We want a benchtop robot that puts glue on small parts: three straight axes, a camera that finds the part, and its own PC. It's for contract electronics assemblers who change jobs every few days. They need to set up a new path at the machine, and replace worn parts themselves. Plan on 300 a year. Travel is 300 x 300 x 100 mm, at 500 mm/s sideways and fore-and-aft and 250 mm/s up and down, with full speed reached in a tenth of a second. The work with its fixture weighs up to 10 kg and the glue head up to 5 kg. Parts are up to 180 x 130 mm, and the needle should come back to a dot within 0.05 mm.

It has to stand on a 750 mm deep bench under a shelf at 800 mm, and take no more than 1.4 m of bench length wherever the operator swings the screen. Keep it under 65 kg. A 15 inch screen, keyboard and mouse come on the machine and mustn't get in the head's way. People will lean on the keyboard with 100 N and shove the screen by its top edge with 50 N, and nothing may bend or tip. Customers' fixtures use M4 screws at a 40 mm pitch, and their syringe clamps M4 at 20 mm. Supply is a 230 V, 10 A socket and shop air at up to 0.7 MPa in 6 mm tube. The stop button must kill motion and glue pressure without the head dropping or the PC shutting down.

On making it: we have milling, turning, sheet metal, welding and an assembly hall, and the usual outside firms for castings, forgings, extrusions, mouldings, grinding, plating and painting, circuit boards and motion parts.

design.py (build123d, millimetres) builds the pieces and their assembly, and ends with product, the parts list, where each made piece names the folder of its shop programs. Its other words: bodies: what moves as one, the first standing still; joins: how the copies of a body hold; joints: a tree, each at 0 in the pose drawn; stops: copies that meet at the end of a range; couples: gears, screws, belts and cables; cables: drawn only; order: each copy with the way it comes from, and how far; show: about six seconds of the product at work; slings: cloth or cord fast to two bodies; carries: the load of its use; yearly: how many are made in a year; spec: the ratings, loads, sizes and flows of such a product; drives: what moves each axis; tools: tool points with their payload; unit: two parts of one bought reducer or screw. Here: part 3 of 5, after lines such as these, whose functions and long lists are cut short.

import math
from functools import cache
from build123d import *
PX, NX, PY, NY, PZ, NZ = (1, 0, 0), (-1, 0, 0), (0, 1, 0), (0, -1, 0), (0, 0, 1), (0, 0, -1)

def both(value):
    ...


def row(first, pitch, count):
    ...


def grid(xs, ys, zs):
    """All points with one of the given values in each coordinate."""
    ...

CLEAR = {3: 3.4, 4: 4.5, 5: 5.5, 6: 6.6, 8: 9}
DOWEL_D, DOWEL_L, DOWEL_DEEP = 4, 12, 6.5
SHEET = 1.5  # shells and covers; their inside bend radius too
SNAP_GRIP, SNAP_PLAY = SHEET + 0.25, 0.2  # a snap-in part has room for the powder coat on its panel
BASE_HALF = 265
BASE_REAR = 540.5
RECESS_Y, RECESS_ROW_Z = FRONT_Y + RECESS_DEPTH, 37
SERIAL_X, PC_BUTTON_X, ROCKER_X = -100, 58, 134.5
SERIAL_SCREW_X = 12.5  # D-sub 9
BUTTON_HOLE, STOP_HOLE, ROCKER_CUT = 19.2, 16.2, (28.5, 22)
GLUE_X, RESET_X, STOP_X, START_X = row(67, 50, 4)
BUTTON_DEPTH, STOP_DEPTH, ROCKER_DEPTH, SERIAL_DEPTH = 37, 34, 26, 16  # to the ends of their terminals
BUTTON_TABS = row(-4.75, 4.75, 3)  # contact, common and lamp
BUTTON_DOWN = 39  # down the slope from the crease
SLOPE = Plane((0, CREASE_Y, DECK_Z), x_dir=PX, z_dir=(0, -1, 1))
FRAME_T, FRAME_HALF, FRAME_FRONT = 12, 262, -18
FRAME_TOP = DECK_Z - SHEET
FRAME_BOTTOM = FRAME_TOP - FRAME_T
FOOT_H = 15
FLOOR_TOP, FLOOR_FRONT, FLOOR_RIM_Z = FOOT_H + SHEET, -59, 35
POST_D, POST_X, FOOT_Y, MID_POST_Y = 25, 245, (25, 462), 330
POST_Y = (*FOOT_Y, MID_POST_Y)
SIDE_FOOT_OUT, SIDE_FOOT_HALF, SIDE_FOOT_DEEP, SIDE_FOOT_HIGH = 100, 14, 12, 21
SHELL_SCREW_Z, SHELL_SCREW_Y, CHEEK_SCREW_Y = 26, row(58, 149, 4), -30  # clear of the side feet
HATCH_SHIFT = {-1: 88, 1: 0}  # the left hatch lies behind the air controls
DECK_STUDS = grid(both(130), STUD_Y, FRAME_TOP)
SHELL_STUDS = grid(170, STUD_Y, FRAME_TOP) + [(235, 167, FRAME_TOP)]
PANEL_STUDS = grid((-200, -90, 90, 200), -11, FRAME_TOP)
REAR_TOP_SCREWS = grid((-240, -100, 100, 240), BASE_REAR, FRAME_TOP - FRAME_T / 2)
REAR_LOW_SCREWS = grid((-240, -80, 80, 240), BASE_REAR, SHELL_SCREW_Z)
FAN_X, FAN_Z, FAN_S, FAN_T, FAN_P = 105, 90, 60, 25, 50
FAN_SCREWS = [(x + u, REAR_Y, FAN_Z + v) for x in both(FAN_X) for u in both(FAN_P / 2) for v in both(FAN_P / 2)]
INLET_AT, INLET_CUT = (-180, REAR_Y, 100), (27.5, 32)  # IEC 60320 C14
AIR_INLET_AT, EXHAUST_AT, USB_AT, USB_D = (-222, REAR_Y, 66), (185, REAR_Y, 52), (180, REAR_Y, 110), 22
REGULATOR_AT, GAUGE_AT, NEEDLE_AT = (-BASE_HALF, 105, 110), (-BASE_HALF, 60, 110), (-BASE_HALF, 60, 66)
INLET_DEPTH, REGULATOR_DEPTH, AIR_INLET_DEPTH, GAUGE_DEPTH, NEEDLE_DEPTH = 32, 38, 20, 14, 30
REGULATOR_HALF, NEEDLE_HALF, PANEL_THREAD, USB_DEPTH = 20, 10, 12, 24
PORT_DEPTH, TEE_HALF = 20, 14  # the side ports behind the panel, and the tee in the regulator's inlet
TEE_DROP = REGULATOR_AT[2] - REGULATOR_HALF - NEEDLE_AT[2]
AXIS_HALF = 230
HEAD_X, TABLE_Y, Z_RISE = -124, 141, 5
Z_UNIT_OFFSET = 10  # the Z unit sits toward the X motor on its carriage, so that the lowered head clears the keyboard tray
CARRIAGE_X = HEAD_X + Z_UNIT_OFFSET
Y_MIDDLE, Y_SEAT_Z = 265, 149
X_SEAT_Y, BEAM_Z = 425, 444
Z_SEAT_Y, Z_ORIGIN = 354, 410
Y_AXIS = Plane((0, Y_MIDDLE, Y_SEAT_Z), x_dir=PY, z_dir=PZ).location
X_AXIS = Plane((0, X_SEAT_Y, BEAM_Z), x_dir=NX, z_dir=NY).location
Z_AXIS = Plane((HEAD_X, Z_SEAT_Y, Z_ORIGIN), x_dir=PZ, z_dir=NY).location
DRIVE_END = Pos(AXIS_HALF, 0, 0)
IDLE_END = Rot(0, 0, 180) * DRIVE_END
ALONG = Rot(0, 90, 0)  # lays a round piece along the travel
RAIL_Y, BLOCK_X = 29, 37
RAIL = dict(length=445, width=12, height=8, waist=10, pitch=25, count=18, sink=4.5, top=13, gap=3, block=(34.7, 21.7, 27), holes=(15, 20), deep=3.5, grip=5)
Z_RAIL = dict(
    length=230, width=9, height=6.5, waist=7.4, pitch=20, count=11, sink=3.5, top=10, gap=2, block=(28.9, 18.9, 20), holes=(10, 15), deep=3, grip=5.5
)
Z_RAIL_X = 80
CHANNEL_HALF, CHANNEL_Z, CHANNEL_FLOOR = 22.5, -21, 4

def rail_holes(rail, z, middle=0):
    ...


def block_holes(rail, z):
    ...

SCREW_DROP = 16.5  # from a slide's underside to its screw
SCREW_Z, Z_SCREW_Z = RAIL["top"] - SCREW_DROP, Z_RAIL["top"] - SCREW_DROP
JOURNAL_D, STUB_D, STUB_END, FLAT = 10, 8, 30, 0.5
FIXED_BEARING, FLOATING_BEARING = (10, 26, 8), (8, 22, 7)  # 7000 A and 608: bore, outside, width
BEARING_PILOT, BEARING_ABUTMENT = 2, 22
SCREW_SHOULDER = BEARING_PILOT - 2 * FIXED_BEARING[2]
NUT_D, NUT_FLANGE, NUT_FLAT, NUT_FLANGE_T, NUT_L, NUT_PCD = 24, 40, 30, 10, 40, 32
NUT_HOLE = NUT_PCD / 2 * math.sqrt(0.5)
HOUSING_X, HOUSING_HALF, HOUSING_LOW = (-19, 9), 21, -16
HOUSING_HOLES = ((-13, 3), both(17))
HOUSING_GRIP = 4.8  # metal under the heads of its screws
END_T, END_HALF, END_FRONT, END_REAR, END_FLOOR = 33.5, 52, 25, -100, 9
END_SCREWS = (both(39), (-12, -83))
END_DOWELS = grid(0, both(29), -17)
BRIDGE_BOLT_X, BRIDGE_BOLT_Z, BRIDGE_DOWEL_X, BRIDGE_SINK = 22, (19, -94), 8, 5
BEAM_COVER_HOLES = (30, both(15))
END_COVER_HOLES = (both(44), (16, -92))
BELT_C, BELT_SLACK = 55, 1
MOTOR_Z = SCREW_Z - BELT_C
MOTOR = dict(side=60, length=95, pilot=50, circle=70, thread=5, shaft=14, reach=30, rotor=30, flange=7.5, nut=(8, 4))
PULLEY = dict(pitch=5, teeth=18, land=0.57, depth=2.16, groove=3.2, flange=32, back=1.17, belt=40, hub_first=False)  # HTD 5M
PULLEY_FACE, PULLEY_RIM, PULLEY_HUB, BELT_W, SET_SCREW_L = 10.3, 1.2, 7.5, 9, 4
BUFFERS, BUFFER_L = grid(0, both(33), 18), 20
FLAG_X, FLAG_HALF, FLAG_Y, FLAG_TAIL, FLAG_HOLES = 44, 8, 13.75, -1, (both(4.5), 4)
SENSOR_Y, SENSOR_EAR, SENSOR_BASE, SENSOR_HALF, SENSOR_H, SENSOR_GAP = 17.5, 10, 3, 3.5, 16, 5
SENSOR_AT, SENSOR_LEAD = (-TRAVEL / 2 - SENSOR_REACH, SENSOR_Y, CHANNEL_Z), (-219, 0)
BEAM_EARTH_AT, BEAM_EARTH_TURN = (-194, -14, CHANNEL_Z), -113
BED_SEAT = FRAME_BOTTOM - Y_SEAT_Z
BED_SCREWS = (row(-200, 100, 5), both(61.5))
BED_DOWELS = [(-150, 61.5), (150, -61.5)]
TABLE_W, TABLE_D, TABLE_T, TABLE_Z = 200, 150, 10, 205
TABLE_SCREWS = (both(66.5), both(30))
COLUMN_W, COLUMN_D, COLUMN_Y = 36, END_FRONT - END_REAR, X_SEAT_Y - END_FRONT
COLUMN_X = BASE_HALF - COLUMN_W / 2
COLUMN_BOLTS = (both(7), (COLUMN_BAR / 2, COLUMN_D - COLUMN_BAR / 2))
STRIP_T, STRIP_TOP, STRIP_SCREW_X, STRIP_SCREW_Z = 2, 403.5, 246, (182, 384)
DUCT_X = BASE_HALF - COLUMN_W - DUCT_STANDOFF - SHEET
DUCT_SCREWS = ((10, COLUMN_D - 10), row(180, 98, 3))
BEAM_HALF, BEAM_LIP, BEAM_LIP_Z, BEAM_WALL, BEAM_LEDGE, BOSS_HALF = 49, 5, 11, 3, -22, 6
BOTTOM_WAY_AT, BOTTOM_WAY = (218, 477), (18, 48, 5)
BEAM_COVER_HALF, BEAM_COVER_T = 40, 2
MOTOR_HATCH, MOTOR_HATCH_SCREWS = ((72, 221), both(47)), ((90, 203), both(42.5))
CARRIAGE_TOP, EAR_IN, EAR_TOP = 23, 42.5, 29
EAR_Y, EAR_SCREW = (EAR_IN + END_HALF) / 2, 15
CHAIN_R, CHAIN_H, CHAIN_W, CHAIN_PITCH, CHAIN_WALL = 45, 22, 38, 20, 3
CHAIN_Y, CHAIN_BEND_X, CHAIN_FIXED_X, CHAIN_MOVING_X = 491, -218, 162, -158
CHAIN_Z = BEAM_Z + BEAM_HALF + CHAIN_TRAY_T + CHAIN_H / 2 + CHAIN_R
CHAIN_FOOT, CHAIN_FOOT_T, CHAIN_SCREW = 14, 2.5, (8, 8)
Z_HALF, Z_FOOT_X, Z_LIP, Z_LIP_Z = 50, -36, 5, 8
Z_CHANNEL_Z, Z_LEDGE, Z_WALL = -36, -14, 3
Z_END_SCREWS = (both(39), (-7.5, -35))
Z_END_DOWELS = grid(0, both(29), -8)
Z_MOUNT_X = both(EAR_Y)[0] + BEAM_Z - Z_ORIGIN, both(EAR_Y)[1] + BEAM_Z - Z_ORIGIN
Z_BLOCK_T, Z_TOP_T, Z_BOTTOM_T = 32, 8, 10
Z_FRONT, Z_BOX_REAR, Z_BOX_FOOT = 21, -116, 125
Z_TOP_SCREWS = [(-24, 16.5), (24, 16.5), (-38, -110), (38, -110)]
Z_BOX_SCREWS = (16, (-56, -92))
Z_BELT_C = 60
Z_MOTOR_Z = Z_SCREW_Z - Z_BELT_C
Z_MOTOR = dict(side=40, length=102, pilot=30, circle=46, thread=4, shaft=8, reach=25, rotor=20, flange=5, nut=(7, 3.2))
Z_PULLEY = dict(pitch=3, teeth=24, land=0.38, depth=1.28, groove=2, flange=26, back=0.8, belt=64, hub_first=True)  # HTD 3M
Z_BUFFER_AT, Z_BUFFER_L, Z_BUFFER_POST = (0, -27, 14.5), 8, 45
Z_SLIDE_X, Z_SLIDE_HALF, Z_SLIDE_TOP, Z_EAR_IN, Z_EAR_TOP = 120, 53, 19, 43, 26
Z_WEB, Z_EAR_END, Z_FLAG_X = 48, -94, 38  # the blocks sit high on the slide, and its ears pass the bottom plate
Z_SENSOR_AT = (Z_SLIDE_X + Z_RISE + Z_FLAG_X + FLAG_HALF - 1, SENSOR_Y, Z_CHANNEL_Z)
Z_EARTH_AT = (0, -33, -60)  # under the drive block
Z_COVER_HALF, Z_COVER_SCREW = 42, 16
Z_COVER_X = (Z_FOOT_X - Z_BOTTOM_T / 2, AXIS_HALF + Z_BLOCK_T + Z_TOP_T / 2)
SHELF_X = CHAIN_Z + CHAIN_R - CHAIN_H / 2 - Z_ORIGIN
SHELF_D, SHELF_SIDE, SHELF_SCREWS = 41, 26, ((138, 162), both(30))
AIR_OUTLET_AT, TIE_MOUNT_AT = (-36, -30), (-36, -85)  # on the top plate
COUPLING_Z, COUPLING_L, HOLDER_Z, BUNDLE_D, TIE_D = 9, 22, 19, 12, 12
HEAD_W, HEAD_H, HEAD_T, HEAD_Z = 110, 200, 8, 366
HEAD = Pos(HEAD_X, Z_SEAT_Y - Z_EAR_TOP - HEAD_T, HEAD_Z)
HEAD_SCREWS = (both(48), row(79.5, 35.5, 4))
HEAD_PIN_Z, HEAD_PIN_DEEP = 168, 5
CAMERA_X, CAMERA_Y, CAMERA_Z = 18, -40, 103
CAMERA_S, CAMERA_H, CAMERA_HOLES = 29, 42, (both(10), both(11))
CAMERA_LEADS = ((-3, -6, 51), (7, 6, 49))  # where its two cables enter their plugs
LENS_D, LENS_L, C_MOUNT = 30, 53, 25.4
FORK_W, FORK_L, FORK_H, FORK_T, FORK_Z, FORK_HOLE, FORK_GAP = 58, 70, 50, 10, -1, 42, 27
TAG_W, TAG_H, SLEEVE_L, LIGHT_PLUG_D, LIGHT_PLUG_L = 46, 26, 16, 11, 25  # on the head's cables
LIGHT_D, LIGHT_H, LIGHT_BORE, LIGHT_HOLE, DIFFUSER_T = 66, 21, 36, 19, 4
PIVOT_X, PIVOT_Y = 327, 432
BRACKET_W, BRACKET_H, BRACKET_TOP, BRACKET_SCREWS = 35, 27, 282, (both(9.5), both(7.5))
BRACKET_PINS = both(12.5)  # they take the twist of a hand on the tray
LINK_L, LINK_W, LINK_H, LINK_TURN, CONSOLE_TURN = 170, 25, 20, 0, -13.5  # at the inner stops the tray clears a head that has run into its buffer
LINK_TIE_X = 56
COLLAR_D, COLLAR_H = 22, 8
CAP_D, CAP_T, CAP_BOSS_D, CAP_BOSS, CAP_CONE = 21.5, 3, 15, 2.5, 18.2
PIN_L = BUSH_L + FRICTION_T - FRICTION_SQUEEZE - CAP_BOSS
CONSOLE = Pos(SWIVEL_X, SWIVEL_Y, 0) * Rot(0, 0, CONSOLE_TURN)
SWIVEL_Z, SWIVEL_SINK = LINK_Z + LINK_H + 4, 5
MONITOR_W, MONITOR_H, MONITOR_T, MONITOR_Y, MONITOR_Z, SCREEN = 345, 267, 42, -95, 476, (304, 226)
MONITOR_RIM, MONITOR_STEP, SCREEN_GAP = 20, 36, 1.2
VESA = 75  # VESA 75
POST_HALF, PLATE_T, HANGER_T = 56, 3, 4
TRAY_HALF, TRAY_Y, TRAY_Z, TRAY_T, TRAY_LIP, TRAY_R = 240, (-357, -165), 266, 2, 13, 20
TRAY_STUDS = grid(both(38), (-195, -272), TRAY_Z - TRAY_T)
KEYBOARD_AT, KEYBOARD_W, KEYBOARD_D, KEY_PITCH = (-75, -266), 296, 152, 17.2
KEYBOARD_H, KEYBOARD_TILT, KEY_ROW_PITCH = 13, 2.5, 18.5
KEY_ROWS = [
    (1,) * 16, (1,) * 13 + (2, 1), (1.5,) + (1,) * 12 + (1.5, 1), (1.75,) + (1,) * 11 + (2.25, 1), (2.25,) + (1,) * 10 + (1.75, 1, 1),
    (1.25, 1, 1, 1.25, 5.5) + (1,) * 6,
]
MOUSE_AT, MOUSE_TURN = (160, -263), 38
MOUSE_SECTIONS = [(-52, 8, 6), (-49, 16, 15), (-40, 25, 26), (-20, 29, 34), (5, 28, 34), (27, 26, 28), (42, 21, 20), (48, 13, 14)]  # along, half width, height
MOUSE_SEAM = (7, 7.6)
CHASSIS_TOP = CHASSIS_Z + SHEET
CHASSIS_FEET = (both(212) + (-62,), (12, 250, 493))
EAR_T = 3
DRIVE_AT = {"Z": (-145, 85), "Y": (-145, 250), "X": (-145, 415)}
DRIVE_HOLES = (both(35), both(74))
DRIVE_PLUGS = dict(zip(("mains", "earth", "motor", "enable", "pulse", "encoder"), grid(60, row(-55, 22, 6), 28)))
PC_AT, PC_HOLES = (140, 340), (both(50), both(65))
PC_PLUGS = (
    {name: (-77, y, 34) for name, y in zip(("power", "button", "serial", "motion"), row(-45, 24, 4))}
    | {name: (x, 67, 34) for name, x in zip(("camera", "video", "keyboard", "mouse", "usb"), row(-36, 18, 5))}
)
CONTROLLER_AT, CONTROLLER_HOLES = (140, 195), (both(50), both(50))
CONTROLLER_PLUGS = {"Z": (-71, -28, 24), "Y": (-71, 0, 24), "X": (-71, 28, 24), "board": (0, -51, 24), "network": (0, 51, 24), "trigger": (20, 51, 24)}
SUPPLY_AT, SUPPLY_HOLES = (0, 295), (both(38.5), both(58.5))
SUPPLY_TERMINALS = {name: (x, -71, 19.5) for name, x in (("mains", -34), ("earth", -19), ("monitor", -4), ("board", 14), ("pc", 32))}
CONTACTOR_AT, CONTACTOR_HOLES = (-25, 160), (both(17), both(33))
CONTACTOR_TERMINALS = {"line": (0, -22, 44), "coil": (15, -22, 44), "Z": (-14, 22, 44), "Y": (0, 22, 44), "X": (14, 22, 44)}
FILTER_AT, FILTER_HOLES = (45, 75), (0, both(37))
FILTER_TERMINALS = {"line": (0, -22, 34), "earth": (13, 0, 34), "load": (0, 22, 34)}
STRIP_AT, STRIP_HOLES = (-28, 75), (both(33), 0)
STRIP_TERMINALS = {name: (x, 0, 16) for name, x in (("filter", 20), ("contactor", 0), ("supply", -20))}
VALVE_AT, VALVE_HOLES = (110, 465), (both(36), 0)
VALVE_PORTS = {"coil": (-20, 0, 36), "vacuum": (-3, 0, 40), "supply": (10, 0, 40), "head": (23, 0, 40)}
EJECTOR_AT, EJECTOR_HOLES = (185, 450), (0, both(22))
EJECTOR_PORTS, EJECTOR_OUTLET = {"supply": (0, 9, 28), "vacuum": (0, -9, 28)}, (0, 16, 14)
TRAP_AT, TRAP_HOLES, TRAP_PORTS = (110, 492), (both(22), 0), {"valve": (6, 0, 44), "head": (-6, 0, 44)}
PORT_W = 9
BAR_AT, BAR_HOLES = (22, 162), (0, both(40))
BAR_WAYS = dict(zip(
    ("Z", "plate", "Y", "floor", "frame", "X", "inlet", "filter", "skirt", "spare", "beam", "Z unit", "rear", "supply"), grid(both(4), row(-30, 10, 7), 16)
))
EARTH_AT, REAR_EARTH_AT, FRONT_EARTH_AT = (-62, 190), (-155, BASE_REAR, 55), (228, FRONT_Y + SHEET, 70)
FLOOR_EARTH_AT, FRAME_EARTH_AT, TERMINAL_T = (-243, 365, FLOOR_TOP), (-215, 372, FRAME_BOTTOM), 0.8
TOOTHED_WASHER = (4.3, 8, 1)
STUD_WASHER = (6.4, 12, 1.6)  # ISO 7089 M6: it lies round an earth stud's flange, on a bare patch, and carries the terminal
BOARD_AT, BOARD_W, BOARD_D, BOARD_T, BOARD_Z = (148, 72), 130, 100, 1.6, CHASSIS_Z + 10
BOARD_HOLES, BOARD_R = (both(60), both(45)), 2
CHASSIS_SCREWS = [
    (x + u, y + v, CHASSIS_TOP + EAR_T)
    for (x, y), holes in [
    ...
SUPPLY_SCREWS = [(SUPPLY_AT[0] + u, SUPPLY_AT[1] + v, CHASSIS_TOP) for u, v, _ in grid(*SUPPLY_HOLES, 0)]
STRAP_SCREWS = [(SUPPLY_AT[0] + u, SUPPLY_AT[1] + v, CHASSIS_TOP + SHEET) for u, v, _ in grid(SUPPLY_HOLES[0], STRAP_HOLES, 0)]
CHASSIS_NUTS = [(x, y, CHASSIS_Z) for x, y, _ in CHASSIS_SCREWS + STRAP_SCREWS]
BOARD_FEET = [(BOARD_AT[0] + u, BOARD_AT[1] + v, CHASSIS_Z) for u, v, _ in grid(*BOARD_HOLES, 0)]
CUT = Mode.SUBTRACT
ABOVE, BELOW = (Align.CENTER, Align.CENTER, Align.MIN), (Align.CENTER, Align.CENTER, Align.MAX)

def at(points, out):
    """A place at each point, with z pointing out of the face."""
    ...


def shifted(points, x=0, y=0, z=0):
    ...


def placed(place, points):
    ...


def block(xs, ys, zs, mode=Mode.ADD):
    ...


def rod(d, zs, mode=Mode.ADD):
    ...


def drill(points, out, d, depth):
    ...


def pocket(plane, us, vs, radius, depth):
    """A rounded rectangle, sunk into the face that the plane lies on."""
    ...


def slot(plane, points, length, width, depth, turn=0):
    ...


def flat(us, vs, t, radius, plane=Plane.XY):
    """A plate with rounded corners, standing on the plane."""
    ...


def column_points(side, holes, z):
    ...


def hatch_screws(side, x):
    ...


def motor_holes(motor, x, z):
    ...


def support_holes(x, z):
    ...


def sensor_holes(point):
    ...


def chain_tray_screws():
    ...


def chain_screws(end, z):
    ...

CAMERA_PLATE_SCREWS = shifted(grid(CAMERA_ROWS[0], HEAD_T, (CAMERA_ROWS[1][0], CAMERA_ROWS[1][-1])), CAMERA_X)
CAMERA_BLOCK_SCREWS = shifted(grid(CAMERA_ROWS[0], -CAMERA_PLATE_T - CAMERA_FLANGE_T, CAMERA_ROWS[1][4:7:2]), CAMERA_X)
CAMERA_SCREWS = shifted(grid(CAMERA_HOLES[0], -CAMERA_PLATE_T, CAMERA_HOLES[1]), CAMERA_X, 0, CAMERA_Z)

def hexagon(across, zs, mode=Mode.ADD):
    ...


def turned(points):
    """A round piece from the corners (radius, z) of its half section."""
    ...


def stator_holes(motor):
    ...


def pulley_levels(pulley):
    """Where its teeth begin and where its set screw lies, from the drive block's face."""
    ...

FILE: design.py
def make_home_sensor():
    """Its fork looks up, and is open along x."""
    slot_y = FLAG_Y - SENSOR_Y
    with BuildPart() as sensor:
        flat(both(SENSOR_EAR + 3.5), both(3.25), SENSOR_BASE, 3)
        block(both(SENSOR_HALF), [slot_y + y for y in both(6.75)], (0, SENSOR_H))
        block(both(SENSOR_HALF), [slot_y + y for y in both(SENSOR_GAP / 2)], (7, SENSOR_H), CUT)
        drill(sensor_holes((0, 0, 0)), NZ, CLEAR[3], SENSOR_BASE)
    return sensor.part


def chain_links():
    """The middle of each link, in x and z about the bend's centre, with x along the chain."""
    lower, bend = CHAIN_FIXED_X - CHAIN_BEND_X, math.pi * CHAIN_R
    links = []
    for along in row(CHAIN_PITCH / 2, CHAIN_PITCH, round((lower + bend + CHAIN_MOVING_X - CHAIN_BEND_X) / CHAIN_PITCH)):
        turn = min(max(along - lower, 0), bend) / CHAIN_R
        links.append(Rot(0, 0, -math.degrees(turn)) * Pos(lower + turn * CHAIN_R - along, -CHAIN_R))
    return links


def make_drag_chain():
    side = Plane.XZ.offset(-CHAIN_W / 2)
    lower, upper, half = CHAIN_FIXED_X - CHAIN_BEND_X, CHAIN_MOVING_X - CHAIN_BEND_X, CHAIN_H / 2
    with BuildPart() as chain:
        with BuildSketch(side):
            Circle(CHAIN_R + half)
            Circle(CHAIN_R - half, mode=CUT)
            Rectangle(lower, 4 * CHAIN_R, align=(Align.MIN, Align.CENTER), mode=CUT)
            for length, z in ((lower, -CHAIN_R), (upper, CHAIN_R)):
                with Locations((length / 2, z)):
                    Rectangle(length, CHAIN_H)
        cheek = extrude(amount=CHAIN_WALL)
        mirror(cheek, about=Plane.XZ)
        with BuildSketch(side):  # cross bars
            with Locations(*chain_links()):
                with Locations((0, half - 1.2), (0, 1.2 - half)):
                    Rectangle(CHAIN_PITCH / 2, 1.6)
        extrude(amount=CHAIN_W)
        with BuildSketch(side, Plane.XZ.offset(CHAIN_W / 2 - 0.5)):  # the lines between the links, and their pivots
            with Locations(*[link * Pos(-CHAIN_PITCH / 2, 0) for link in chain_links()[:-1]]):
                Rectangle(0.8, 2 * CHAIN_H)
                Circle(4)
        extrude(amount=0.5, mode=CUT)
        for end, z in ((lower, -CHAIN_R - half), (upper, CHAIN_R - half)):  # end brackets
            block((end - 4, end + CHAIN_FOOT), both(CHAIN_W / 2), (z, z + CHAIN_FOOT_T))
            drill(grid(end + CHAIN_SCREW[0], both(CHAIN_SCREW[1]), z), NZ, CLEAR[3], CHAIN_FOOT_T)
    return chain.part


# ---------------------------------------------------------------- bought: camera and console


def camera_holes():
    return grid(CAMERA_HOLES[0], CAMERA_S / 2, CAMERA_HOLES[1])


def make_camera():
    with BuildPart() as camera:
        flat(both(CAMERA_S / 2), both(CAMERA_S / 2), CAMERA_H, 1.5, Plane.XY.offset(-CAMERA_H / 2))
        drill([(0, 0, -CAMERA_H / 2)], NZ, C_MOUNT, 4.5)
        drill(camera_holes(), PY, 3, 5)
    return camera.part


def make_camera_plugs():
    top = CAMERA_H / 2
    (usb_x, usb_y, usb_z), (io_x, io_y, io_z) = CAMERA_LEADS
    with BuildPart() as plugs:
        flat(both(12), both(12), 1.5, 1, Plane.XY.offset(top))
        flat((usb_x - 10, usb_x + 14), (usb_y - 4.5, usb_y + 4.5), 14, 2, Plane.XY.offset(top))
        flat((usb_x - 5, usb_x + 6), (usb_y - 4, usb_y + 4), usb_z - top, 3, Plane.XY.offset(top))
        with Locations((usb_x - 7.5, usb_y, top), (usb_x + 11, usb_y, top)):  # locking screws
            Cylinder(2, 27, align=ABOVE)
        with Locations((io_x, io_y, top)):
            Cylinder(4.5, io_z - top, align=ABOVE)
    return plugs.part


def make_lens():
    r = LENS_D / 2
    with BuildPart() as lens:
        turned(
            [
                (0, 3 - LENS_L), (r - 2.5, 3 - LENS_L), (r - 2, -LENS_L), (r, -LENS_L), (r, -43), (r - 1, -43), (r - 1, -41), (r, -41),
                (r, -24), (r - 1, -24), (r - 1, -20), (r, -20), (r, -6), (r - 1, -6), (r - 1, 0), (C_MOUNT / 2, 0), (C_MOUNT / 2, 4), (0, 4),
            ]
        )
        for z, turn in ((-18, 150), (-30, 60)):  # they lock iris and focus
            with Locations(Rot(0, 0, turn) * Pos(0, 0, z) * Rot(90, 0, 0)):
                Cylinder(1.7, r + 2.5, align=ABOVE)
    return lens.part


def make_ring_light():
    with BuildPart() as light:
        rod(LIGHT_D, (DIFFUSER_T - LIGHT_H, 0))
        rod(LIGHT_BORE + 4, (-LIGHT_H, 0), CUT)
        drill(grid(both(LIGHT_HOLE), both(LIGHT_HOLE), 0), PZ, 3, 6)
    return light.part


def make_diffuser():
    r, low = LIGHT_BORE / 2, DIFFUSER_T - LIGHT_H
    with BuildPart() as diffuser:
        turned([(r, -LIGHT_H), (LIGHT_D / 2 - 1, -LIGHT_H), (LIGHT_D / 2, low), (r + 2, low), (r + 2, 0), (r, 0)])
    return diffuser.part


def make_cable_tie(d):
    with BuildPart() as tie:
        rod(d + 2, both(1.8))
        block((d / 2, d / 2 + 4.5), both(2.5), both(2.5))
        rod(d, both(2.5), CUT)
    return tie.part


def make_link_tie():
    """It holds the console's cables behind the link."""
    half = LINK_W / 2
    with BuildPart() as tie:
        with BuildSketch(Plane.YZ.offset(LINK_TIE_X)) as band:
            inside = Polygon((-half, 0), (half + 9, 0), (half + 12, 4), (half + 12, 10), (half, LINK_H), (-half, LINK_H), align=None)
            offset(amount=1)
            add(inside, mode=CUT)
        extrude(band.sketch, amount=1.8, both=True)
        block([LINK_TIE_X + x for x in both(2.5)], both(2.5), (LINK_H, LINK_H + 4.5))
    return tie.part


def make_tag():
    with BuildPart() as tag:
        flat((0, TAG_W), both(TAG_H / 2), 0.3, 1.5, Plane.XZ)
        rod(5.3, both(TAG_H / 2))
        rod(4.7, both(TAG_H / 2), CUT)
    return tag.part


def make_line_plug(across, length, lead):
    """A mated plug and socket in a lead."""
    with BuildPart() as piece:
        rod(across, both(length / 2))
        chamfer(piece.edges().filter_by(GeomType.CIRCLE), (across - lead) / 4)
        rod(across, both(0.4), CUT)
        rod(across - 1.5, both(0.4))
        rod(lead, both(length / 2), CUT)
    return piece.part


def make_cable_holder():
    """A mount with its tie, which is drawn tight round the bundle."""
    with BuildPart() as holder:
        with Locations(Pos(0, 0, HOLDER_Z) * Rot(90, 0, 0)):
            Cylinder(BUNDLE_D / 2 + 1.5, 5)
        rod(6, (0, HOLDER_Z - BUNDLE_D / 2))
        hexagon(10, (0, 4))
        rod(4, (-6, 0))
        drill([(0, 3, HOLDER_Z)], PY, BUNDLE_D, 6)
    return holder.part


def make_air_coupling():
    with BuildPart() as coupling:
        hexagon(11, (0, 3))
        rod(9, (0, COUPLING_Z))
        rod(4, (-6, 0))
        with Locations(Pos(-12, 0, COUPLING_Z) * ALONG):
            Cylinder(5, 12 + COUPLING_L, align=ABOVE)
            Cylinder(6.5, 8, align=ABOVE)
        drill([(COUPLING_L, 0, COUPLING_Z)], PX, 4, 10)
    return coupling.part


def vesa_holes():
    return grid(both(VESA / 2), MONITOR_T, both(VESA / 2))


def make_monitor():
    """The origin lies in the middle of its front."""
    with BuildPart() as monitor:
        flat(both(MONITOR_W / 2), both(MONITOR_H / 2), MONITOR_RIM, 5, Plane.XZ.offset(-MONITOR_RIM))
        fillet(monitor.faces().sort_by(Axis.Y)[0].edges(), 2.5)
        with BuildSketch(Plane.XZ.offset(-MONITOR_RIM)):
            RectangleRounded(MONITOR_W - 40, MONITOR_H - 2 * MONITOR_STEP, 10)
        extrude(amount=MONITOR_RIM - MONITOR_T)
        fillet(monitor.faces().sort_by(Axis.Y)[-1].edges(), 6)
        block(both(SCREEN[0] / 2 + SCREEN_GAP), (0, 4), both(SCREEN[1] / 2 + SCREEN_GAP), CUT)
        chamfer(monitor.faces().sort_by(Axis.Y)[0].inner_wires()[0].edges(), 1)
        drill(vesa_holes(), PY, 4, 8)
    return monitor.part


def make_screen():
    with BuildPart() as screen:
        block(both(SCREEN[0] / 2), (2.5, 4), both(SCREEN[1] / 2))
    return screen.part


def key_bed():
    rise = math.radians(KEYBOARD_TILT)
    return Plane((0, 0, KEYBOARD_H), x_dir=PX, z_dir=(0, -math.sin(rise), math.cos(rise)))


def key_field():
    return both(sum(KEY_ROWS[0]) * KEY_PITCH / 2 + 1), both(len(KEY_ROWS) * KEY_ROW_PITCH / 2 + 1)


def make_keyboard():
    with BuildPart() as keyboard:
        flat(both(KEYBOARD_W / 2), both(KEYBOARD_D / 2), 2 * KEYBOARD_H, 5)
        split(bisect_by=key_bed(), keep=Keep.BOTTOM)
        fillet(keyboard.faces().sort_by(Axis.Z)[-1].edges(), 2)
        pocket(key_bed(), *key_field(), 1, 3)
    return keyboard.part


def make_keys():
    with BuildPart() as keys:
        flat(*key_field(), 1, 1, key_bed().offset(-3))
        with BuildSketch(key_bed().offset(-2)):
            for y, widths in zip(row((len(KEY_ROWS) - 1) * KEY_ROW_PITCH / 2, -KEY_ROW_PITCH, len(KEY_ROWS)), KEY_ROWS):
                for k, width in enumerate(widths):
                    with Locations(((sum(widths[:k]) + (width - sum(widths)) / 2) * KEY_PITCH, y)):
                        Rectangle(width * KEY_PITCH - 2, KEY_ROW_PITCH - 2.5)
        extrude(amount=6, taper=12)
    return keys.part


def make_mouse():
    """Its nose looks to +y."""
    with BuildPart() as mouse:
        for y, half, high in MOUSE_SECTIONS:
            with BuildSketch(Plane.XZ.offset(-y)):
                with BuildLine():
                    Line((-0.92 * half, 0), (0.92 * half, 0))
                    Spline(
                        (0.92 * half, 0), (half, 0.4 * high), (0.68 * half, 0.86 * high), (0, high), (-0.68 * half, 0.86 * high),
                        (-half, 0.4 * high), (-0.92 * half, 0),
                    )
                make_face()
        loft()
        block(both(0.4), (8, 56), (14, 40), CUT)  # between the buttons
        with BuildSketch(Plane.XY.offset(MOUSE_SEAM[0])):  # between shell and base
            Rectangle(70, 120)
            Ellipse(26, 47, mode=CUT)
        extrude(amount=MOUSE_SEAM[1] - MOUSE_SEAM[0], mode=CUT)
        with Locations(Pos(0, 28, 19) * ALONG):
            Cylinder(11, 7)
    return mouse.part


# ---------------------------------------------------------------- bought: switches and sockets. The panel's face lies at z = 0


def make_button_body():
    with BuildPart() as body:
        turned([(0, -30), (8.5, -30), (8.5, -16), (9.5, -16), (9.5, 0), (11, 0), (11, 1.2), (10.2, 2), (7.35, 2), (7.35, -3), (0, -3)])
        for x in BUTTON_TABS:
            block((x - 0.25, x + 0.25), both(1.4), (-BUTTON_DEPTH, -30))
    return body.part


def make_button_cap():
    with BuildPart() as cap:
        rod(14.6, (-0.5, 2.3))
        fillet(cap.edges().group_by(Axis.Z)[-1], 0.3)
    return cap.part


def make_stop_body():
    with BuildPart() as body:
        turned([(0, -28), (8, -28), (8, 0), (10, 0), (10, 4), (9, 5), (6.6, 5), (6.6, -5), (0, -5)])
        for x, y, _ in grid(both(3), both(3), 0):
            block((x - 1.4, x + 1.4), (y - 0.25, y + 0.25), (-STOP_DEPTH, -28))
    return body.part


def make_stop_head():
    with BuildPart() as head:
        rod(30, (13, 27))
        fillet(head.edges().group_by(Axis.Z)[-1], 8)
        fillet(head.edges().group_by(Axis.Z)[0], 1.5)
        rod(13.1, (-1, 13))
    return head.part


def snap_wedges(half):
    with BuildSketch(Plane.XZ) as wedges:
        Polygon((half - 0.4, -SNAP_GRIP), (half - 0.4, -10), (half + 0.6, -SNAP_GRIP), align=None)
        mirror(about=Plane.YZ)
    extrude(wedges.sketch, amount=4, both=True)


def make_rocker_housing():
    half, wide = ROCKER_CUT[0] / 2, ROCKER_CUT[1] / 2
    with BuildPart() as housing:
        flat(both(15.5), both(12.5), 2.2, 1)
        block(both(half - SNAP_PLAY), both(wide - SNAP_PLAY), (-17, 0))
        snap_wedges(half)
        block(both(half - 2.5), both(wide - 2), (-6, 2.2), CUT)
        drill([(0, wide - 1, 0)], PY, 1.6, 2 * wide - 2)
        for x, y, _ in grid(both(5), both(5.5), 0):
            block((x - 0.4, x + 0.4), (y - 3.15, y + 3.15), (-ROCKER_DEPTH, -17))
    return housing.part


def make_rocker():
    half = ROCKER_CUT[0] / 2 - 2.6
    with BuildPart() as rocker:
        with BuildSketch(Plane.XZ):
            Circle(half)
            Polygon((-half, -2), (half, -2), (half, 2.4), (0, 2.8), (-half, 6.4), align=None, mode=Mode.INTERSECT)
        extrude(amount=ROCKER_CUT[1] / 2 - 2.1, both=True)
        Cylinder(0.75, ROCKER_CUT[1] - 2.2, rotation=(90, 0, 0))
    return rocker.part

def make_serial_socket():
    with BuildPart() as socket:
        flat(both(15.5), both(6.25), 5, 1, Plane.XY.offset(-SHEET - 5))
        flat(both(9), both(5), 14, 2, Plane.XY.offset(-SERIAL_DEPTH))
        with BuildSketch(Plane.XY.offset(-SHEET)) as shell:
            Trapezoid(18, 8.4, 80, rotation=180)
            fillet(shell.vertices(), 2)
        extrude(amount=5)
        drill(grid(row(-5.5, 2.75, 5), 1.4, 3.5) + grid(row(-4.1, 2.75, 4), -1.4, 3.5), PZ, 1.1, 4)
        drill(grid(both(SERIAL_SCREW_X), 0, -SHEET), PZ, 3, 5)
    return socket.part


def make_mains_inlet():
    with BuildPart() as inlet:
        flat(both(15.5), both(18), 3, 2)
        flat(both(INLET_CUT[0] / 2 - SNAP_PLAY), both(INLET_CUT[1] / 2 - SNAP_PLAY), 24, 2, Plane.XY.offset(-24))
        snap_wedges(INLET_CUT[0] / 2)
        with BuildSketch(Plane.XY.offset(3)):
            Polygon((-12.3, -3.3), (12.3, -3.3), (12.3, 8.3), (7.3, 13.3), (-7.3, 13.3), (-12.3, 8.3), align=None)
        extrude(amount=-16.5, mode=CUT)
        pocket(Plane.XY.offset(3), both(12), (-14.2, -6.2), 0.5, 0.8)  # fuse drawer
        for x, y in ((-7, 3), (7, 3), (0, 7)):
            block((x - 1, x + 1), (y - 2, y + 2), (-INLET_DEPTH, 1.5))
    return inlet.part


def make_fan():
    with BuildPart() as fan:
        flat(both(FAN_S / 2), both(FAN_S / 2), FAN_T, 4)
        rod(FAN_S - 3, (0, FAN_T), CUT)
        drill(grid(both(FAN_P / 2), both(FAN_P / 2), FAN_T), PZ, 4.3, FAN_T)
        rod(FAN_S / 2, (0, FAN_T - 1))
        with PolarLocations(FAN_S / 4 + 7, 3):
            Box(16, 3, 3, align=ABOVE)
        with Locations(*[Rot(0, 0, turn) * Pos(FAN_S / 4 + 5, 0, FAN_T / 2 + 1) * Rot(40, 0, 0) for turn in row(0, 360 / 7, 7)]):
            Box(13, 18, 1)
    return fan.part


def make_regulator():
    with BuildPart() as regulator:
        flat(both(REGULATOR_HALF), both(REGULATOR_HALF), REGULATOR_DEPTH - SHEET, 4, Plane.XY.offset(-REGULATOR_DEPTH))
        rod(20, (-SHEET, 8))
        rod(19, (8, 30))
        fillet(regulator.edges().group_by(Axis.Z)[-1], 2)
        drill([(0, -REGULATOR_HALF, -PORT_DEPTH)], NY, 5, 5)
    return regulator.part


def make_air_tee():
    """Its stud goes in the regulator's inlet, and its run lies along x."""
    with BuildPart() as tee:
        hexagon(10, (0, 4))
        rod(5, (-4, 0))
        rod(8, (0, TEE_DROP))
        with Locations(Pos(0, 0, TEE_DROP) * ALONG):
            Cylinder(5.5, 2 * TEE_HALF)
    return tee.part


def make_usb_socket():
    with BuildPart() as socket:
        rod(USB_D + 4, (0, 2))
        chamfer(socket.edges().group_by(Axis.Z)[-1], 0.8)
        rod(USB_D, (-USB_DEPTH, 0))
        block(both(6.3), both(2.6), (-7, 2), CUT)  # USB type A
        block(both(5.5), (0, 1.8), (-7, 1.5))
    return socket.part


def make_gauge():
    with BuildPart() as gauge:
        rod(40, (0, 20))
        fillet(gauge.edges().group_by(Axis.Z)[-1], 1)
        rod(35, (19, 20), CUT)
        rod(PANEL_THREAD, (-GAUGE_DEPTH, 0))
    return gauge.part


def make_needle_valve():
    with BuildPart() as valve:
        flat(both(NEEDLE_HALF), both(NEEDLE_HALF), NEEDLE_DEPTH - SHEET, 2, Plane.XY.offset(-NEEDLE_DEPTH))
        rod(PANEL_THREAD, (-SHEET, 7))
        rod(11, (7, 22))
        fillet(valve.edges().group_by(Axis.Z)[-1], 1)
    return valve.part


def make_air_inlet():
    with BuildPart() as fitting:
        hexagon(17, (0, 5))
        rod(14, (-AIR_INLET_DEPTH, 0))
        rod(12, (5, 11))
        rod(6, (-AIR_INLET_DEPTH, 11), CUT)
    return fitting.part


def make_ring_terminal():
    with BuildPart() as terminal:
        rod(8.5, (0, TERMINAL_T))
        block(both(2), (-10, 0), (0, TERMINAL_T))
        with Locations(Pos(0, -8, 2.6) * Rot(90, 0, 0)):
            Cylinder(2.6, 8, align=ABOVE)
        rod(4.3, (0, TERMINAL_T), CUT)
    return terminal.part


# ---------------------------------------------------------------- bought: electric and pneumatic units


def mounting_ears(holes):
    points = grid(*holes, EAR_T)
    xs, ys = [p[0] for p in points], [p[1] for p in points]
    flat((min(xs) - 5, max(xs) + 5), (min(ys) - 5, max(ys) + 5), EAR_T, 2)
    drill(points, PZ, CLEAR[3], EAR_T)


def sockets(plugs, width=12):
    for x, y, z in plugs.values():
        block((x - width / 2, x + width / 2), (y - width / 2, y + width / 2), (z - 9, z))


def fins(xs, ys, top, depth):
    for x in row(xs[0] + 4, 8, int((xs[1] - xs[0] - 4) // 8)):
        block((x, x + 5), ys, (top - depth, top), CUT)


def make_servo_drive():
    with BuildPart() as drive:
        block((-60, 52), both(68), (0, 44))
        block((52, 68), both(68), (0, 20))
        fins((-60, 10), both(68), 44, 16)
        mounting_ears(DRIVE_HOLES)
        sockets(DRIVE_PLUGS)
    return drive.part


def make_pc():
    with BuildPart() as pc:
        block(both(70), both(58), (0, 46))
        block((-84, -70), both(58), (0, 26))
        block(both(43), (58, 74), (0, 26))
        fins(both(70), both(58), 46, 9)
        mounting_ears(PC_HOLES)
        sockets(PC_PLUGS)
    return pc.part


def make_controller():
    with BuildPart() as controller:
        flat(both(64), both(43), 30, 2)
        block((-78, -64), both(40), (0, 16))
        block(both(30), both(58), (0, 16))
        mounting_ears(CONTROLLER_HOLES)
        sockets(CONTROLLER_PLUGS)
    return controller.part


def make_supply():
    with BuildPart() as supply:
        block(both(48.5), (-62.5, 79.5), (0, 30))
        block(both(48.5), (-79.5, -62.5), (0, 12))
        slot(Plane.XY.offset(30), grid(row(-36, 8, 10), 8, 0), 110, 3, 1, 90)
        sockets(SUPPLY_TERMINALS)
        drill(grid(*SUPPLY_HOLES, 0), NZ, 3, 3)
    return supply.part


def make_contactor():
    with BuildPart() as contactor:
        block(both(22.5), both(28), (0, 36))
        block(both(22.5), both(14), (36, 60))
        mounting_ears(CONTACTOR_HOLES)
        sockets(CONTACTOR_TERMINALS, 10)
    return contactor.part


def make_filter():
    with BuildPart() as piece:
        flat(both(22), both(31), 28, 4)
        mounting_ears(FILTER_HOLES)
        sockets(FILTER_TERMINALS)
    return piece.part


def make_terminal_strip():
    with BuildPart() as strip:
        block(both(28), both(11), (0, 10))
        mounting_ears(STRIP_HOLES)
        sockets(STRIP_TERMINALS, 14)
    return strip.part


def make_earth_bar():
    with BuildPart() as bar:
        block(both(8), both(35), (0, 12))
        mounting_ears(BAR_HOLES)
        sockets(BAR_WAYS, 6)
    return bar.part


def make_trap():
    with BuildPart() as trap:
        rod(22, (0, 37))
        mounting_ears(TRAP_HOLES)
        sockets(TRAP_PORTS, PORT_W)
    return trap.part


def make_valve():
    with BuildPart() as valve:
        block((-10, 30), both(9), (0, 32))
        flat((-31, -10), both(11), 28, 3)
        mounting_ears(VALVE_HOLES)
        sockets(VALVE_PORTS, PORT_W)
    return valve.part


def make_ejector():
    with BuildPart() as ejector:
        block(both(8), both(16), (0, 20))
        mounting_ears(EJECTOR_HOLES)
        sockets(EJECTOR_PORTS, PORT_W)
    return ejector.part


# ---------------------------------------------------------------- where the copies stand

FLIP = Rot(180, 0, 0)
AXES = {"Y": Y_AXIS, "X": X_AXIS, "Z": Z_AXIS}
WAYS = {"Y": (PY, PZ), "X": (NX, NY), "Z": (PZ, NY)}  # toward the motor, and up from the rails
SLIDES = {"Y": Y_AXIS * Pos(TABLE_Y - Y_MIDDLE, 0, 0), "X": X_AXIS * Pos(-CARRIAGE_X, 0, 0), "Z": Z_AXIS * Pos(Z_SLIDE_X, 0, 0)}
DRIVE_ENDS = {key: axis * DRIVE_END for key, axis in AXES.items()}
IDLE_ENDS = {"Y": Y_AXIS * IDLE_END, "X": X_AXIS * IDLE_END, "Z": Z_AXIS * Pos(Z_FOOT_X, 0, 0) * Rot(0, 0, 180)}
SCREW_ZS = {"Y": SCREW_Z, "X": SCREW_Z, "Z": Z_SCREW_Z}
SPAN, Z_SPAN = 2 * AXIS_HALF, AXIS_HALF - Z_FOOT_X
SUPPORTS = {key: end * Pos(0, 0, SCREW_ZS[key]) for key, end in DRIVE_ENDS.items()}
SCREWS = {key: support * ALONG for key, support in SUPPORTS.items()}
FAR_ENDS = {key: end * Pos(1, 0, SCREW_ZS[key]) * ALONG for key, end in IDLE_ENDS.items()}
NUTS = {key: slide * Pos(0, 0, SCREW_ZS[key]) for key, slide in SLIDES.items()}
MOTORS = {key: SCREWS[key] * Pos(Z_BELT_C if key == "Z" else BELT_C, 0, 0) for key in AXES}
# Each shaft stands with its set screw at a driver hole
SHAFTS = {key + " screw": SCREWS[key] * Rot(0, 0, 90 if key == "Z" else 0) for key in AXES} | {key + " rotor": MOTORS[key] for key in AXES}
SENSORS = {key: axis * Pos(Z_SENSOR_AT if key == "Z" else SENSOR_AT) for key, axis in AXES.items()}
FLAGS = {key: SLIDES[key] * Pos(-FLAG_X, 0, RAIL["top"]) for key in "YX"} | {"Z": SLIDES["Z"] * Pos(Z_FLAG_X, 0, Z_RAIL["top"])}
TABLE = Pos(0, TABLE_Y, TABLE_Z - TABLE_T)
CAMERA = HEAD * Pos(CAMERA_X, CAMERA_Y, CAMERA_Z)
LIGHT = HEAD * Pos(CAMERA_X, CAMERA_Y, FORK_Z)
TOP_PLATE = DRIVE_ENDS["Z"] * Pos(Z_BLOCK_T, 0, 0)
COUPLING, HOLDER = (Pos(point) for point in placed(TOP_PLATE, [(Z_TOP_T, *AIR_OUTLET_AT), (Z_TOP_T, *TIE_MOUNT_AT)]))
BRACKET = Pos(PIVOT_X, PIVOT_Y, BRACKET_TOP)
PIVOTS = {"arm": BRACKET, "swivel": CONSOLE * Pos(0, 0, SWIVEL_Z + SWIVEL_SINK) * FLIP}
CAP_TOP = COLLAR_H + PIN_L + CAP_BOSS + CAP_T
MONITOR = CONSOLE * Pos(0, MONITOR_Y, MONITOR_Z)
KEYBOARD = CONSOLE * Pos(*KEYBOARD_AT, TRAY_Z)
MOUSE = CONSOLE * Pos(*MOUSE_AT, TRAY_Z) * Rot(0, 0, MOUSE_TURN)
BOARD = Pos(*BOARD_AT, BOARD_Z)
ON_SLOPE = {name: SLOPE.location * Pos(x, -BUTTON_DOWN, 0) for name, x in (("glue", GLUE_X), ("reset", RESET_X), ("stop", STOP_X), ("start", START_X))}
PC_BUTTON, ROCKER, SERIAL = (Pos(x, RECESS_Y, RECESS_ROW_Z) * Rot(90, 0, 0) for x in (PC_BUTTON_X, ROCKER_X, SERIAL_X))
BUTTONS = {name: [ON_SLOPE[name]] for name in ("glue", "reset", "start")} | {"pc": [PC_BUTTON]}
INLET, AIR_INLET, EXHAUST, USB = (Plane(point, x_dir=NX, z_dir=PY).location for point in (INLET_AT, AIR_INLET_AT, EXHAUST_AT, USB_AT))
REGULATOR, GAUGE, NEEDLE = (Plane(point, x_dir=NY, z_dir=NX).location for point in (REGULATOR_AT, GAUGE_AT, NEEDLE_AT))
TEE = REGULATOR * Pos(0, -REGULATOR_HALF, -PORT_DEPTH) * Rot(90, 0, 0)
STUDS = {"deck": DECK_STUDS, "panel": PANEL_STUDS, "right": SHELL_STUDS, "left": [(-x, y, z) for x, y, z in SHELL_STUDS]}
EARTH_STUDS = {
    "earth": Pos(*EARTH_AT, CHASSIS_TOP),
    "rear earth": Plane(REAR_EARTH_AT, x_dir=NX, z_dir=NY).location,
    "front earth": Plane(FRONT_EARTH_AT, x_dir=NX, z_dir=PY).location,
    "floor earth": Pos(FLOOR_EARTH_AT) * Rot(0, 0, 180),
}
EARTH_SCREWS = {
    "frame earth": Pos(FRAME_EARTH_AT) * FLIP,
    "beam earth": X_AXIS * Pos(BEAM_EARTH_AT) * Rot(0, 0, BEAM_EARTH_TURN),
    "Z earth": DRIVE_ENDS["Z"] * Plane(Z_EARTH_AT, x_dir=NY, z_dir=NX).location,
}
EARTHS = {key: place * Pos(0, 0, washer[2]) for places, washer in ((EARTH_STUDS, STUD_WASHER), (EARTH_SCREWS, TOOTHED_WASHER)) for key, place in places.items()}
LOOP_TIE, TOP_TIE, LOW_TIE, TAG_AT = (-44, 483, 677), (-106, 222, 669), (-104, 271, 549), (-109, 241, 584)
LOW_TIE_WAY, TAG_WAY, HOLDER_TURN = (0.25, 0.5, -0.85), (0, 0.58, -0.81), -18
TAG = Plane(TAG_AT, x_dir=PX, z_dir=TAG_WAY).location * Rot(0, 0, -15)
SLEEVE, LIGHT_PLUG = Plane((-111, 213, 654), z_dir=(-0.12, -0.35, -0.93)).location, Plane((-90, 345, 689), z_dir=(-0.2, -1, -0.05)).location


def on_chassis(spot, z=0):
    return Pos(*spot, CHASSIS_TOP + z)


def on(frame, points, out):
    return [frame * place for place in at(points, out)]


def each(frames, places, keys=None):
    """The same places in several frames."""
    return {key: [frames[key] * place for place in places] for key in keys or frames}


def sides(points_of, out_of):
    return {name: at(points_of(side), out_of(side)) for name, side in (("left", -1), ("right", 1))}


def rail_spots(rail, middle):
    return [Pos(middle, y, 0) for y in both(RAIL_Y)]


def rail_screw_spots(rail, middle):
    return at(rail_holes(rail, rail["height"] - rail["sink"], middle), PZ)


def set_screw_spot(shaft):
    pulley, bore = Z_PULLEY if shaft[0] == "Z" else PULLEY, MOTOR["shaft"] if shaft in ("Y rotor", "X rotor") else STUB_D
    return on(SHAFTS[shaft], [(0, bore / 2 - FLAT + SET_SCREW_L, pulley_levels(pulley)[1])], PY)


def motor_nut_spots(motor):
    return [Pos(point) for point in shifted(stator_holes(motor), z=-motor["flange"] - motor["nut"][1])]


def floor_rim(side, x=BASE_HALF):
    return grid(side * x, (CHEEK_SCREW_Y, *SHELL_SCREW_Y), SHELL_SCREW_Z)


def duct_points(side, x):
    return shifted(grid(side * x, *DUCT_SCREWS), y=COLUMN_Y)


GUIDE_BLOCKS = [Pos(point) for point in grid(both(BLOCK_X), both(RAIL_Y), 0)]
ORIGIN = [Location()]
PIN_PAIRS = (  # a round pin and a diamond pin locate each joint
    {key + " drive": (placed(DRIVE_ENDS[key], shifted(Z_END_DOWELS if key == "Z" else END_DOWELS, -DOWEL_DEEP)), WAYS[key][0]) for key in AXES}
    | {key + " idle": (placed(IDLE_ENDS[key], shifted(Z_END_DOWELS if key == "Z" else END_DOWELS, -DOWEL_DEEP)), -Vector(WAYS[key][0])) for key in AXES}
    | {"carriage": (placed(SLIDES["X"], grid(Z_UNIT_OFFSET, both(EAR_Y), EAR_TOP - 7.5)), NY)}
    | {"bed": (placed(Y_AXIS, [(*point, BED_SEAT - DOWEL_DEEP) for point in BED_DOWELS]), PZ)}
    | {name + " foot": (column_points(side, (0, COLUMN_BOLTS[1]), FRAME_TOP + DOWEL_DEEP), NZ) for name, side in (("left", -1), ("right", 1))}
    | {"head": (placed(HEAD, grid(HEAD_SCREWS[0], HEAD_T + 7.5, HEAD_PIN_Z)), NY)}
    | {"bracket": (shifted(grid(BASE_HALF + DOWEL_DEEP, BRACKET_PINS, BRACKET_TOP - BRACKET_H / 2), y=PIVOT_Y), NX)}
)
SPOTS = {
    # base
    "Frame post": {"all": [Pos(point) for point in grid(both(POST_X), POST_Y, FLOOR_TOP)]},
    "Post screw": {
        "frame": at(grid(both(POST_X), POST_Y, FRAME_TOP - 0.25), PZ),
        "side feet": at(grid(POST_X, FOOT_Y, FOOT_H - SIDE_FOOT_DEEP + 0.25), NZ),
    },
    "Floor screw": {"all": at(grid(both(POST_X), MID_POST_Y, FOOT_H), NZ)},
    "Side foot": {"all": [Pos(point) for point in grid(POST_X, FOOT_Y, FOOT_H)]},
    "Foot": {"all": [Pos(point) for point in grid((-POST_X, POST_X + SIDE_FOOT_OUT), FOOT_Y, FOOT_H)]},
    "Weld stud": {key: at(points, NZ) for key, points in STUDS.items()},
    "Short weld stud": {"tray": on(CONSOLE, TRAY_STUDS, NZ)} | each(EARTH_STUDS, ORIGIN),
    "Flange nut": {key: at(shifted(points, z=-FRAME_T), NZ) for key, points in STUDS.items()}
    | {"tray": on(CONSOLE, shifted(TRAY_STUDS, z=-HANGER_T), NZ), "fans": at(shifted(FAN_SCREWS, y=-SHEET - FAN_T), NY)}
    | each(EARTHS, [Pos(0, 0, TERMINAL_T)], EARTH_STUDS),
    "Stud washer": each(EARTH_STUDS, ORIGIN),
    "Earth terminal": each(EARTHS, ORIGIN),
    "Shell screw": sides(floor_rim, lambda side: (side, 0, 0)) | {"rear": at(shifted(REAR_TOP_SCREWS + REAR_LOW_SCREWS, y=SHEET), PY)}
    | {name + " hatch": places for name, places in sides(lambda side: hatch_screws(side, BASE_HALF + SHEET), lambda side: (side, 0, 0)).items()},
    "Side hatch": {"left": [Pos(-BASE_HALF - SHEET, HATCH_SHIFT[-1], 0)], "right": [Pos(BASE_HALF, 0, 0)]},
    "Shell nut": sides(lambda side: hatch_screws(side, BASE_HALF - SHEET), lambda side: (-side, 0, 0))
    | {name + " rim": places for name, places in sides(lambda side: floor_rim(side, BASE_HALF - 2 * SHEET), lambda side: (-side, 0, 0)).items()}
    | {"rear rim": at(shifted(REAR_LOW_SCREWS, y=-SHEET), NY)},
    "Clinch nut": {
        "plate": at(CHASSIS_NUTS, NZ),
        "box": on(Z_AXIS, grid(*SHELF_SCREWS, Z_BOX_REAR + SHEET), PZ),
        "shelf": at(chain_screws(CHAIN_MOVING_X, SHELF_X + Z_ORIGIN - SHEET), NZ),
    },
    "Earth washer": each(EARTH_SCREWS, ORIGIN),
    "Earth screw": each(EARTHS, [Pos(0, 0, TERMINAL_T)], EARTH_SCREWS),
    "Supply strap": {"all": [on_chassis(SUPPLY_AT) * Pos(x, 0, 0) for x in SUPPLY_HOLES[0]]},
    "Plate standoff": {"all": [Pos(point) for point in grid(*CHASSIS_FEET, FOOT_H)]},
    "Board standoff": {"all": [Pos(point) for point in BOARD_FEET]},
    "Chassis screw": {
        "plate": at(grid(*CHASSIS_FEET, CHASSIS_TOP), PZ), "units": at(CHASSIS_SCREWS + STRAP_SCREWS, PZ),
        "board": on(BOARD, grid(*BOARD_HOLES, BOARD_T), PZ), "serial": on(SERIAL, grid(both(SERIAL_SCREW_X), 0, 0), PZ),
    },
    "Supply screw": {"all": at(SUPPLY_SCREWS, NZ)},
    "Servo drive": {key: [on_chassis(spot)] for key, spot in DRIVE_AT.items()},
    "Fan": {"all": [Pos(x, BASE_REAR, FAN_Z) * Rot(90, 0, 0) for x in both(FAN_X)]},
    "Fan screw": {"all": at(FAN_SCREWS, PY)},
    "Push button": BUTTONS,
    "Button nut": {key: [place * Pos(0, 0, -SHEET - 3)] for key, (place,) in BUTTONS.items()},
    "Button cap": {key: BUTTONS[key] for key in ("glue", "reset")},
    "Lit button cap": {key: BUTTONS[key] for key in ("start", "pc")},
    # all three axes
    "Fixed support": each(SUPPORTS, ORIGIN),
    "Support screw": each(SUPPORTS, at(support_holes(HOUSING_GRIP, 0), PX)),
    "Fixed bearing": each(SCREWS, [Pos(0, 0, z) for z in row(SCREW_SHOULDER, FIXED_BEARING[2], 2)]),
    "Lock nut": each(SCREWS, [Pos(0, 0, BEARING_PILOT)]),
    "Floating bearing": each(FAR_ENDS, ORIGIN),
    "Circlip": each(FAR_ENDS, [Pos(0, 0, FLOATING_BEARING[2])]),
    "Nut housing": each(NUTS, ORIGIN),
    "Nut screw": each(NUTS, at(grid(HOUSING_X[1] + NUT_FLANGE_T, both(NUT_HOLE), both(NUT_HOLE)), PX)),
    "Housing screw": each(NUTS, at(grid(*HOUSING_HOLES, SCREW_DROP + HOUSING_GRIP), PZ)),
    "Block screw": each(SLIDES, at(block_holes(RAIL, RAIL["top"] + RAIL["grip"]), PZ), "YX")
    | each(SLIDES, at(block_holes(Z_RAIL, Z_RAIL["top"] + Z_RAIL["grip"]), PZ), "Z"),
    "Rail screw": each(AXES, rail_screw_spots(RAIL, 0), "YX") | each(AXES, rail_screw_spots(Z_RAIL, Z_RAIL_X), "Z"),
    "Home flag": each(FLAGS, ORIGIN, "YX"),
    "Flag screw": each(FLAGS, at(grid(*FLAG_HOLES, -SHEET), NZ)),
    "Home sensor": each(SENSORS, ORIGIN),
    "Sensor screw": each(SENSORS, at(sensor_holes((0, 0, SENSOR_BASE)), PZ)),
    "Set screw": {shaft: set_screw_spot(shaft) for shaft in SHAFTS},
    "Shaft key": each(SHAFTS, ORIGIN, ("Y screw", "X screw", "Z screw", "Z rotor")),
    "Motor key": each(SHAFTS, ORIGIN, ("Y rotor", "X rotor")),
    "Dowel": {key: at([first], out) for key, ((first, _), out) in PIN_PAIRS.items()}
    | {"bridge": at([(-AXIS_HALF - BRIDGE_DOWEL_X, X_SEAT_Y - BRIDGE_BOLT_Z[0], BEAM_Z - END_HALF - DOWEL_DEEP)], PZ)},
    "Diamond pin": {key: [Plane(second, x_dir=Vector(first) - Vector(second), z_dir=out).location] for key, ((first, second), out) in PIN_PAIRS.items()},
    # Y and X
    "Rail": each(AXES, rail_spots(RAIL, 0), "YX"),
    "Rail block": each(SLIDES, GUIDE_BLOCKS, "YX"),
    "Ball screw": each(SCREWS, ORIGIN, "YX"),
    "Ball nut": each(NUTS, [ALONG], "YX"),
    "Drive block": each(DRIVE_ENDS, ORIGIN, "YX"),
    "Idle block": each(IDLE_ENDS, ORIGIN, "YX"),
    "End block screw": {
        f"{key} {name}": on(ends[key], grid(END_FLOOR, END_SCREWS[0], END_SCREWS[1][:rows]), PX)
        for key, rows in (("Y", 1), ("X", 2))
        for name, ends in (("drive", DRIVE_ENDS), ("idle", IDLE_ENDS))
    },
    "Buffer": {f"{key} {name}": on(ends[key], BUFFERS, NX) for key in "YX" for name, ends in (("drive", DRIVE_ENDS), ("idle", IDLE_ENDS))},
    "Sensor grommet": each(AXES, [Pos(*SENSOR_LEAD, CHANNEL_Z)], "YX"),
    "Servo": each(MOTORS, ORIGIN, "YX"),
    "Motor screw": each(DRIVE_ENDS, at(motor_holes(MOTOR, END_FLOOR, MOTOR_Z), PX), "YX"),
    "Motor nut": each(MOTORS, motor_nut_spots(MOTOR), "YX"),
    "Bed screw": {"all": on(Y_AXIS, grid(*BED_SCREWS, BED_SEAT + FRAME_T - 6.5), PZ)},
    "Table screw": {"all": on(TABLE, grid(*TABLE_SCREWS, TABLE_T - 5.5), PZ)},
    # bridge
    "Column screw": sides(lambda side: column_points(side, COLUMN_BOLTS, FRAME_BOTTOM), lambda side: NZ),
    "Bridge bolt": {"all": at(grid(both(AXIS_HALF + BRIDGE_BOLT_X), tuple(X_SEAT_Y - z for z in BRIDGE_BOLT_Z), BEAM_Z + END_HALF - BRIDGE_SINK), PZ)},
    "Column strip": {"all": [Pos(x, COLUMN_Y, 0) for x in both(COLUMN_X)]},
    "Cable duct": {"left": [Pos(-DUCT_X, COLUMN_Y + COLUMN_D / 2, 0) * Rot(0, 0, 180)], "right": [Pos(DUCT_X, COLUMN_Y + COLUMN_D / 2, 0)]},
    "Duct standoff": sides(lambda side: duct_points(side, BASE_HALF - COLUMN_W), lambda side: (-side, 0, 0)),
    "Duct trim": {name: [Pos(side * BOTTOM_WAY_AT[0], BOTTOM_WAY_AT[1], BEAM_Z - BEAM_HALF)] for name, side in (("left", -1), ("right", 1))},
    "End cover": {"left": [DRIVE_ENDS["X"]], "right": [IDLE_ENDS["X"]]},
    "Tray screw": {"all": at(shifted(chain_tray_screws(), z=-0.04), PZ)},
    "Chain screw": {
        "fixed": at(chain_screws(CHAIN_FIXED_X, CHAIN_Z - CHAIN_R - CHAIN_H / 2 + CHAIN_FOOT_T), PZ),
        "moving": at(chain_screws(CHAIN_MOVING_X, SHELF_X + Z_ORIGIN + CHAIN_FOOT_T), PZ),
    },
    "Cover screw": {
        "Y front": on(IDLE_ENDS["Y"], grid(END_T + SHEET, END_COVER_HOLES[0], END_COVER_HOLES[1][0]), PX),
        "Y rear": on(DRIVE_ENDS["Y"], grid(END_T + SHEET, END_COVER_HOLES[0], END_COVER_HOLES[1][0]), PX),
    }
    | {"hatch": on(X_AXIS, grid(*MOTOR_HATCH_SCREWS, END_REAR - SHEET), NZ)}
    | {"guard": on(DRIVE_ENDS["Y"], grid(END_T + SHEET, END_COVER_HOLES[0], END_COVER_HOLES[1][1]), PX)}
    | {
        "left end": on(DRIVE_ENDS["X"], grid(END_T + SHEET, *END_COVER_HOLES), PX),
        "right end": on(IDLE_ENDS["X"], grid(END_T + SHEET, *END_COVER_HOLES), PX),
    }
    | {
        "beam": on(X_AXIS, grid(both(AXIS_HALF + BEAM_COVER_HOLES[0]), BEAM_COVER_HOLES[1], END_FRONT + BEAM_COVER_T), PZ),
        "strips": at(grid(both(STRIP_SCREW_X), COLUMN_Y - STRIP_T, STRIP_SCREW_Z), NY),
    }
    | sides(lambda side: duct_points(side, DUCT_X), lambda side: (-side, 0, 0)),
    # Z
    "Z rail": each(AXES, rail_spots(Z_RAIL, Z_RAIL_X), "Z"),
    "Z rail block": each(SLIDES, GUIDE_BLOCKS, "Z"),
    "Z body screw": each(AXES, at(grid(Z_MOUNT_X, both(EAR_SCREW), Z_CHANNEL_Z), PZ), "Z"),
    "Z end screw": {"drive": on(DRIVE_ENDS["Z"], grid(END_FLOOR, *Z_END_SCREWS), PX), "idle": on(IDLE_ENDS["Z"], grid(Z_BOTTOM_T - 5, *Z_END_SCREWS), PX)},
    "Buffer post": {"drive": on(DRIVE_ENDS["Z"], [Z_BUFFER_AT], NX)},
    "Z buffer": {"drive": on(DRIVE_ENDS["Z"], shifted([Z_BUFFER_AT], -Z_BUFFER_POST), NX), "idle": on(Z_AXIS, shifted([Z_BUFFER_AT], Z_FOOT_X), PX)},
    "Z pulley": each(SHAFTS, ORIGIN, ("Z screw", "Z rotor")),
    "Z motor screw": each(DRIVE_ENDS, at(motor_holes(Z_MOTOR, END_FLOOR, Z_MOTOR_Z), PX), "Z"),
    "Z motor nut": each(MOTORS, motor_nut_spots(Z_MOTOR), "Z"),
    "Top plate screw": {"all": on(TOP_PLATE, [(Z_TOP_T - 3.5, *point) for point in Z_TOP_SCREWS], PX)},
    "Z cover screw, thread lock": {
        "front": on(Z_AXIS, grid(Z_COVER_X, both(Z_COVER_SCREW), Z_FRONT + SHEET), PZ), "bracket": on(Z_AXIS, grid(*SHELF_SCREWS, Z_BOX_REAR - SHEET), NZ)
    }
    | {name: on(DRIVE_ENDS["Z"], grid(Z_BOX_SCREWS[0], side * Z_HALF, Z_BOX_SCREWS[1]), (0, side, 0)) for name, side in (("left", 1), ("right", -1))},

    # head
    "Head screw, thread lock": {"all": on(HEAD, grid(HEAD_SCREWS[0], 5, HEAD_SCREWS[1]), NY)},
    "Camera plate screw": {"all": on(HEAD, shifted(CAMERA_PLATE_SCREWS, y=-3.5), PY)},
    "Camera block screw": {"all": on(HEAD, CAMERA_BLOCK_SCREWS, NY)},
    "Camera screw": {"all": on(HEAD, shifted(CAMERA_SCREWS, y=-3.5), PY)},
